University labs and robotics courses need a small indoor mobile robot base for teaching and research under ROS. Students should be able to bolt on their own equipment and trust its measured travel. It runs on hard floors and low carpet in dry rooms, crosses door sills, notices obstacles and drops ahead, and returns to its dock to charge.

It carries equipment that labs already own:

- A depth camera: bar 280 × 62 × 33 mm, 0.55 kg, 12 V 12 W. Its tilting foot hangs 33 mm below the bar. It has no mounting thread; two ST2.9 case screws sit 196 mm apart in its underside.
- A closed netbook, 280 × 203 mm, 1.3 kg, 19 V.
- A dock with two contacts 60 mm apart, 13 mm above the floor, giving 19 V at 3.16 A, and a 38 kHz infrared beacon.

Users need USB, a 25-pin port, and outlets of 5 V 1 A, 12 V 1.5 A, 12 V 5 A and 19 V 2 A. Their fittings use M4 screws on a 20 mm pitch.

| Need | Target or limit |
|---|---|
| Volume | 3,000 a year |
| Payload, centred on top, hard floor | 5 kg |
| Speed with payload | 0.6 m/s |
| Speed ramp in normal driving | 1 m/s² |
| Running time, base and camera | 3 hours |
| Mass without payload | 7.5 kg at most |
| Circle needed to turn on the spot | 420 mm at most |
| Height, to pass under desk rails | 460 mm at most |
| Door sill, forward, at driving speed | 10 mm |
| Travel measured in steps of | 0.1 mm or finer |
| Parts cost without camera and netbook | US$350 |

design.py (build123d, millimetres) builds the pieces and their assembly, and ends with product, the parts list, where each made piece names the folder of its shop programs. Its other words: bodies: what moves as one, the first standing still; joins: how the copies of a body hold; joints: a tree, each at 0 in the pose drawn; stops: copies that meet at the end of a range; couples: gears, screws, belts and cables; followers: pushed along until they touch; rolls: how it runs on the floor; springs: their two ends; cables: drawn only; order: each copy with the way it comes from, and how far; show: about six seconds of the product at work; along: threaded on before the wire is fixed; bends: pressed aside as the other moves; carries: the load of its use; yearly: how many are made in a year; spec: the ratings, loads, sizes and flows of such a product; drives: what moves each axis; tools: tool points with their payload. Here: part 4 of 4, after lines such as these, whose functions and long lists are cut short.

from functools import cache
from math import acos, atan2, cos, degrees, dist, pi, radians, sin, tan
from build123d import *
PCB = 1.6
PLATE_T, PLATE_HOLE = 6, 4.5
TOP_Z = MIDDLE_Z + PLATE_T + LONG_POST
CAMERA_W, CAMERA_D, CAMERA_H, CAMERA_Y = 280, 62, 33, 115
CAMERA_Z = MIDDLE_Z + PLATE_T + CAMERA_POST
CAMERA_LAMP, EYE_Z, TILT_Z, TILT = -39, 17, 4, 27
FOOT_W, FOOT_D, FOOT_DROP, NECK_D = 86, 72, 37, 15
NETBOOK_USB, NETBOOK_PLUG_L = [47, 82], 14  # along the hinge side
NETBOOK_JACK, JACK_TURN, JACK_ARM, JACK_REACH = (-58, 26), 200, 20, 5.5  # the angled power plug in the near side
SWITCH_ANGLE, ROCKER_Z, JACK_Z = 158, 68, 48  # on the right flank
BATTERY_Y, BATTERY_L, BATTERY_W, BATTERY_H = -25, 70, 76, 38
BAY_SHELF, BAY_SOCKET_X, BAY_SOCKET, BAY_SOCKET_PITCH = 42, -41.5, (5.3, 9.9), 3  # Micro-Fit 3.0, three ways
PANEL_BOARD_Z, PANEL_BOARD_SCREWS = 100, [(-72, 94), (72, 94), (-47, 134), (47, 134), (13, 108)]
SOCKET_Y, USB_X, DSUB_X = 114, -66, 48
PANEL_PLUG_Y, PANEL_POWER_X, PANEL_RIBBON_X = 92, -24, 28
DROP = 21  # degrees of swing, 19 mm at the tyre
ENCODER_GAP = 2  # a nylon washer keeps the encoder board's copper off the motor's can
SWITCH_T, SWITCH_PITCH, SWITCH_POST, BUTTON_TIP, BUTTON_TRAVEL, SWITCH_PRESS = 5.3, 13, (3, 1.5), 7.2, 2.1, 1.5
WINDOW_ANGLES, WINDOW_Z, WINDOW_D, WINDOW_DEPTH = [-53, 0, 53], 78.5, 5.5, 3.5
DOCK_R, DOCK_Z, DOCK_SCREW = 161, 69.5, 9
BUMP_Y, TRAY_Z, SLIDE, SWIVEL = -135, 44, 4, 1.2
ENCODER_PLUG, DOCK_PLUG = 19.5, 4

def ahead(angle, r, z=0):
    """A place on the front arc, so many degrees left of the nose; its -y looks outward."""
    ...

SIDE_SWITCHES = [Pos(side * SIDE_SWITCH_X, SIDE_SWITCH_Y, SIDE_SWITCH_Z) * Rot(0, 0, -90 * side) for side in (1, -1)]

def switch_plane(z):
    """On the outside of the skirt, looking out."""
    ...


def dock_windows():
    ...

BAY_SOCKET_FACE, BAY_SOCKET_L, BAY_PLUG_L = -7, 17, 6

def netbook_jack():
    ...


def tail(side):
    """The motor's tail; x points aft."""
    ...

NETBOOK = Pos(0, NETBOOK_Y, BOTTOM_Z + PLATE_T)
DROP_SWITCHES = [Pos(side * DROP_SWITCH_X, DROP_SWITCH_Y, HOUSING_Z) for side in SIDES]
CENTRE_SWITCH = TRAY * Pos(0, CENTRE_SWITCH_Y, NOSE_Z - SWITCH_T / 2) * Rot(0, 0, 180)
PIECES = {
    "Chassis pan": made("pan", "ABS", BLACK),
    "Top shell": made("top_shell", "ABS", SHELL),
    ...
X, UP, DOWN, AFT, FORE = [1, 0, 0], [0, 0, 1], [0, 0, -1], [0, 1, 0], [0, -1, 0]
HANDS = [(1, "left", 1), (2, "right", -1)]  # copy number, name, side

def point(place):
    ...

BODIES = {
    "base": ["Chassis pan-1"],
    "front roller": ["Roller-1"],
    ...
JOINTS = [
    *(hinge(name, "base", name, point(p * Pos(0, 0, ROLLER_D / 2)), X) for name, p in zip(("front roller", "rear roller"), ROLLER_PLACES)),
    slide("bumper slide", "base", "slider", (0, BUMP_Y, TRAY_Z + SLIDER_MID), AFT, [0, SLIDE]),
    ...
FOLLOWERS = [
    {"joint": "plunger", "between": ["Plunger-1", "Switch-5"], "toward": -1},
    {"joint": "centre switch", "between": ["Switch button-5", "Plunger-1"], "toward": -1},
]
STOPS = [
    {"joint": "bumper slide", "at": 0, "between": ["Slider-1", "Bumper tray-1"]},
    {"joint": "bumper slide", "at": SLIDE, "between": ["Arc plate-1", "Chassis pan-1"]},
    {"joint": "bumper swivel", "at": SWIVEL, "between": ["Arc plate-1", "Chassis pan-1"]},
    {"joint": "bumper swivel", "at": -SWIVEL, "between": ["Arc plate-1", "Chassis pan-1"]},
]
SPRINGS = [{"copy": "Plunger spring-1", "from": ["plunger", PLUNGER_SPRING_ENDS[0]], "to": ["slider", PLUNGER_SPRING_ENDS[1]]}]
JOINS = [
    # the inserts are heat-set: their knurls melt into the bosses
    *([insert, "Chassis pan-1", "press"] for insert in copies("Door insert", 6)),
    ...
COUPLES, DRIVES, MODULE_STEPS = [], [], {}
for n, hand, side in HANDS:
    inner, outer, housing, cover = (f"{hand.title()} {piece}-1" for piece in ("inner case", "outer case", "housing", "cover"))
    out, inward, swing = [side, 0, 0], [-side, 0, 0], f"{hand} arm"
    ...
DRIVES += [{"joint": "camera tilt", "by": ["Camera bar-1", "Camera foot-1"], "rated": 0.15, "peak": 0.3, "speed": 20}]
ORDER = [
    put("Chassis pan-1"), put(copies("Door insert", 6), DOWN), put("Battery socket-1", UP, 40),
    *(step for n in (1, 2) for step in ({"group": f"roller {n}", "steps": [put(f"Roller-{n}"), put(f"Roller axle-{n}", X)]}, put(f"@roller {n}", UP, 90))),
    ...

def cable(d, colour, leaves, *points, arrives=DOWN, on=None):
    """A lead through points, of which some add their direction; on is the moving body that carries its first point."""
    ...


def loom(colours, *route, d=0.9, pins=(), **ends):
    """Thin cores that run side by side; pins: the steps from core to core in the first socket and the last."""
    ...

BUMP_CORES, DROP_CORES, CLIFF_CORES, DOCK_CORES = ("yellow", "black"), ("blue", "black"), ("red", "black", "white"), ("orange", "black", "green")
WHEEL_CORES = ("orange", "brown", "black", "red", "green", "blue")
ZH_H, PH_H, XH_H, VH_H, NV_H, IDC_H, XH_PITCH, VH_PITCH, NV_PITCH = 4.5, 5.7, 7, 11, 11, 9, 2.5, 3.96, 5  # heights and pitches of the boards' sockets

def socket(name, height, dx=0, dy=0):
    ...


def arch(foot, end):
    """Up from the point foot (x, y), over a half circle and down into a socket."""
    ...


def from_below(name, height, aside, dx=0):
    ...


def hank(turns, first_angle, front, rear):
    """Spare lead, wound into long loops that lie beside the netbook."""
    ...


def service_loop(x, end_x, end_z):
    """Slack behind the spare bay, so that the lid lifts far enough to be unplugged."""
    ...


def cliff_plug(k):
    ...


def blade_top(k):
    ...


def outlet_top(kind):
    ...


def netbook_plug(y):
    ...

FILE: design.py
# Rails
#   14.8 V, 7 A fuse: battery, through its plug in the bay and the rocker switch, to both motor bridges and the converters. The switch is the only hard stop.
#   The pack's 65 Wh feed the camera (12.5 W), the boards (1 W) and the motors (6.5 W at 0.5 m/s) for 3.2 hours, or the base alone for 8.
#   19 V, 3.16 A: jack or dock contacts, on VH plugs (10 A a pin), through a diode each and a 4 A fuse, to the netbook's outlet (2 A) and the charger
#   (MAX1873T, 16.8 V, 2 A), which yields so that the two draw 3 A at most. The charger is off until the controller sets its current, and off in a reset.
#   With the switch on or off, the controller reads the pack's voltage, current and temperature: it gives 0.5 A under 12 V, and ends at 0.22 A or after 6 hours.
#   A diode keeps the battery off this rail: away from the dock the outlet is dead, and the netbook runs on its own battery.
#   12 V 1.5 A (LMR33630, which holds 12 V down to 12.5 V at its input): camera outlet, for the camera and its tilt motor; the controller sheds it at 13.2 V.
#   12 V 5 A (XL4015, with a choke rated 10 A): spare outlet.
#   5 V 3 A (TPS5430, from the switched battery or the 19 V rail, so that every charge is watched): outlet (1 A), 25-pin port (0.75 A), encoders, cliff sensors.
#   3.3 V 0.8 A (AMS1117): controller, gyro, USB bridge, dock receivers, keys, lamps, 25-pin port (0.2 A).
# Loads and inputs
#   Wheel motors: a DRV8870 each, limited to 3 A and pulsed down to 12 V; with the encoder's two phases on a six-way XH loom (3 A a pin).
#   Three bump switches (two-way PH looms) and two drop switches (two-way XH): controller inputs.
#   Three cliff sensors (analogue, three-way ZH looms) and three dock receivers (three-way PH): controller inputs.
#   The rocker's pair has the only NV plug (5 mm pitch, 10 A). No two kinds of lead have the same plug, but for the two 19 V inlets, which are wired alike.
#   Socket panel: six wires on VH plugs (10 A a pin) for the outlets; a 30-way ribbon for USB, the 25-pin port, keys and lamps.
#   The USB pair passes a TVS array (TPD2E2U06) at its socket, ahead of the ribbon and the USB bridge.
#   Netbook: one USB lead to the base and one to the camera.
CABLES = [
    *loom(BUMP_CORES, UP, point(CENTRE_SWITCH * Pos(2, -4, SWITCH_T / 2)), (-6, -88, 68), (-14, -80, 78), socket("bump centre", PH_H)),
    *loom(CLIFF_CORES, UP, cliff_plug(1), (0, -143, 41.5, AFT), (12, -98, 41), (14.5, -86, 41, AFT), *from_below("cliff centre", ZH_H, 8)),
    *loom(DOCK_CORES, AFT, point(ahead(0, DOCK_R - DOCK_PLUG - 6, DOCK_Z + 4)), (14, -128, 75), (-10, -104, 77), (-7, -80, 79), socket("dock centre", PH_H), on="bumper"),
    cable(1.6, "red", UP, blade_top(0), (30, -114.5, 41.5, AFT), (30, -96, 37), (27, -86, 40), *from_below("contacts", VH_H, 4, -VH_PITCH / 2)),
    cable(1.6, "black", UP, blade_top(1), (-30, -114.5, 41.5, AFT), (-29, -98, 33), (-14, -85, 28), (16, -85, 32), *from_below("contacts", VH_H, 4, VH_PITCH / 2)),
    cable(2.6, "red", -switch_plane(0).z_dir, point(switch_plane(JACK_Z).location * Pos(0, 0, -13)), (-130, 58, 43), (-117, 62, 27), (-98, 64, 28), (-88, 58, 62), (-63, 44, 82), socket("jack", VH_H)),
    cable(1, "grey", UP, socket("panel ribbon", IDC_H), (PANEL_RIBBON_X, 42, 81), *service_loop(PANEL_RIBBON_X + 4, PANEL_RIBBON_X, PANEL_BOARD_Z - PCB - IDC_H), arrives=UP),
]
for k, colour in enumerate(("orange", "yellow", "black", "black", "yellow", "red")):
    start, x = socket("panel power", VH_H, (k - 2.5) * VH_PITCH), PANEL_POWER_X + (k - 2.5) * VH_PITCH
    CABLES += [cable(2, colour, UP, start, (start[0], 41, 82.5), *service_loop(x - 6, x, PANEL_BOARD_Z - PCB - VH_H), arrives=UP)]
for k, (d, colour) in enumerate(((1.6, "black"), (1.2, "white"), (1.6, "red")), -1):
    x, y, end = BAY_SOCKET_X, BATTERY_Y + k * BAY_SOCKET_PITCH, socket("battery", VH_H, dy=k * VH_PITCH)
    mouth, pigtail_x, pigtail_y = BAY_SHELF + BAY_SOCKET_FACE, x + 2 * k, BATTERY_Y + 15.5
    CABLES += [
        cable(d, colour, DOWN, (x, y, mouth - BAY_PLUG_L), (pigtail_x, (y + pigtail_y) / 2, 20.5, AFT), (pigtail_x, pigtail_y, 29, UP),
              (-BATTERY_L / 2, pigtail_y, 42 - 3 * k), arrives=[1, 0, 0.6]),
        cable(d, colour, UP, (x, y, mouth + BAY_SOCKET_L), (x - 7, y, 58.5, [-1, 0, 0]), (-59 + 2 * k, y + 7, 52), (-65 + 2 * k, end[1] - 6, 48), *arch((-75.5, end[1]), end)),
    ]
for way in (1, -1):
    CABLES += [cable(2, "brown", -switch_plane(0).z_dir, point(switch_plane(ROCKER_Z).location * Pos(3.5 * way, 0, -17)), (-126, 54 - 2 * way, 60),
                     (-112, 55 - 2 * way, 38), (-98, 50 - 2 * way, 38), (-90, 42 - 2 * way, 70), (-72, 23 - 2 * way, 82.5), socket("power switch", NV_H, dy=-way * NV_PITCH / 2))]
for n, hand, side in HANDS:
    sided = lambda *points: [(side * x, y, z) for x, y, z in points]
    CABLES += [
        *loom(WHEEL_CORES, [-side, 0, 0], point(tail(side) * Pos(ENCODER_PLUG, 0, -ENCODER_GAP - PCB - XH_H)),
              *sided((69, -27, 50), (71, -26, 34), (75, -12, 32), (75, -8, 50), (75.5, -12, 70), (70, -31, 81.5)), socket(f"wheel {hand}", XH_H),
              d=1.1, pins=((0, 0, XH_PITCH), (0, XH_PITCH, 0)), on=f"{hand} arm"),
        *loom(DROP_CORES, UP, point(DROP_SWITCHES[n - 1] * Pos(-side * 2, -4, SWITCH_T / 2)),
              *sided((110, -64, 39.5), (103, -56.8, 43.5), (96, -57.5, 44.5), (84, -64, 54), (77, -63, 72), (70, -60, 79)), socket(f"drop {hand}", XH_H)),
        *loom(BUMP_CORES, UP, point(SIDE_SWITCHES[n - 1] * Pos(-side * 2, -3.6, SWITCH_T / 2)),
              *sided((152.6, -14, 77), (147, -13, 82), (100, -10, 82), (72, -7, 82.5), (64, -15, 78)), socket(f"bump {hand}", PH_H)),
        *loom(CLIFF_CORES, UP, cliff_plug(1 + side),
              *sided((108, -87, 46), (56, -82, 45)), *from_below(f"cliff {hand}", ZH_H, side * 8)),
        *loom(DOCK_CORES, -dock_windows()[1 + side].z_dir, point(ahead(side * WINDOW_ANGLES[2], DOCK_R - DOCK_PLUG - 6, DOCK_Z + 4)),
              *sided((104, -82, 70), (86, -86, 58), (68, -84, 70), (53, -76, 79)), socket(f"dock {hand}", PH_H), on="bumper"),
    ]
FOOT_LEAD = (CAMERA_Y + FOOT_D / 2, CAMERA_Z + TILT_Z + 4 - FOOT_DROP)
CABLES += [
    cable(4, "black", [-1, 0, 0], (USB_X - 20, SOCKET_Y, PANEL_BOARD_Z + 21.5), (-118, 112, 110), (-143, 94, 101), (-154, 86, 122), (-138, 88, 143),
          (-114, 74, 146), (-104, 40, 142), *hank(3, -85, -112, 20), (-113, 34, 163), netbook_plug(NETBOOK_USB[0]), arrives=X),
    cable(4, "black", AFT, (-2, *FOOT_LEAD), (-4, 174, 236), (-16, 177, 203), (-50, 172, 184), (-100, 150, 180), (-118, 104, 176), (-114, 50, 176),
          *hank(3, 95, -119, 12), (-118, 30, 150), (-117, 66, 158), netbook_plug(NETBOOK_USB[1]), arrives=X, on="camera foot"),
    cable(3, "black", AFT, (2, *FOOT_LEAD), (1, 174, 236), (-2, 176, 195), (-10, 170, 150), (-14, 150, 135), (-15, 124, 131), outlet_top("camera"), on="camera foot"),
    cable(3, "black", UP, outlet_top("netbook"), (-56, 120, 133), (-84, 130, 134), (-100, 124, 154), (-96, 100, 172), (-91, 60, 174, FORE), (-91, -95, 174, FORE),
          (-102, -121, 166), (-93, -139, 153), point(NETBOOK * netbook_jack() * Pos(JACK_ARM, 0, JACK_REACH)), arrives=-netbook_jack().x_axis.direction),
]

product = {
    "name": "TurtleBot 2 mobile research robot",
    "yearly": 3000,
    "pieces": PIECES,
    "bodies": BODIES,
    "joins": JOINS,
    "joints": JOINTS,
    "stops": STOPS,
    "couples": COUPLES,
    "followers": FOLLOWERS,
    "springs": SPRINGS,
    "bends": [["Centring wire-1", "Arc plate-1"]],
    "drives": DRIVES,
    "rolls": {"along": FORE, "wheels": [["left wheel", "Tyre-1"], ["right wheel", "Tyre-2"], ["rear roller", "Roller-2"]]},
    "tools": [{"on": "Upper plate-2", "at": [0, 0, TOP_Z + PLATE_T], "payload_kg": 5}],
    "carries": [{"on": ["Upper plate-2"], "newtons": 49}],
    "cables": CABLES,
    "order": ORDER,
    "show": [
        {"move": {"roll": 450}, "seconds": 1.5},
        {"move": {"bumper slide": SLIDE}, "seconds": 0.3},
        {"move": {"roll": 250, "bumper slide": 0}, "seconds": 0.8},
        {"move": {"camera tilt": TILT}, "seconds": 0.6},
        {"move": {"roll": 400, "camera tilt": -TILT}, "seconds": 1},
        {"move": {"bumper swivel": SWIVEL}, "seconds": 0.3},
        {"move": {"roll": 0, "bumper swivel": 0, "camera tilt": 0}, "seconds": 1.2},
        {"move": {"left swing": DROP, "right swing": DROP}, "seconds": 0.5},
        {"move": {"left swing": 0, "right swing": 0}, "seconds": 0.4},
    ],
    "spec": {"size": [353, 346, 410], "grams": 6300, "volts": 14.8, "run_hours": 3},
}
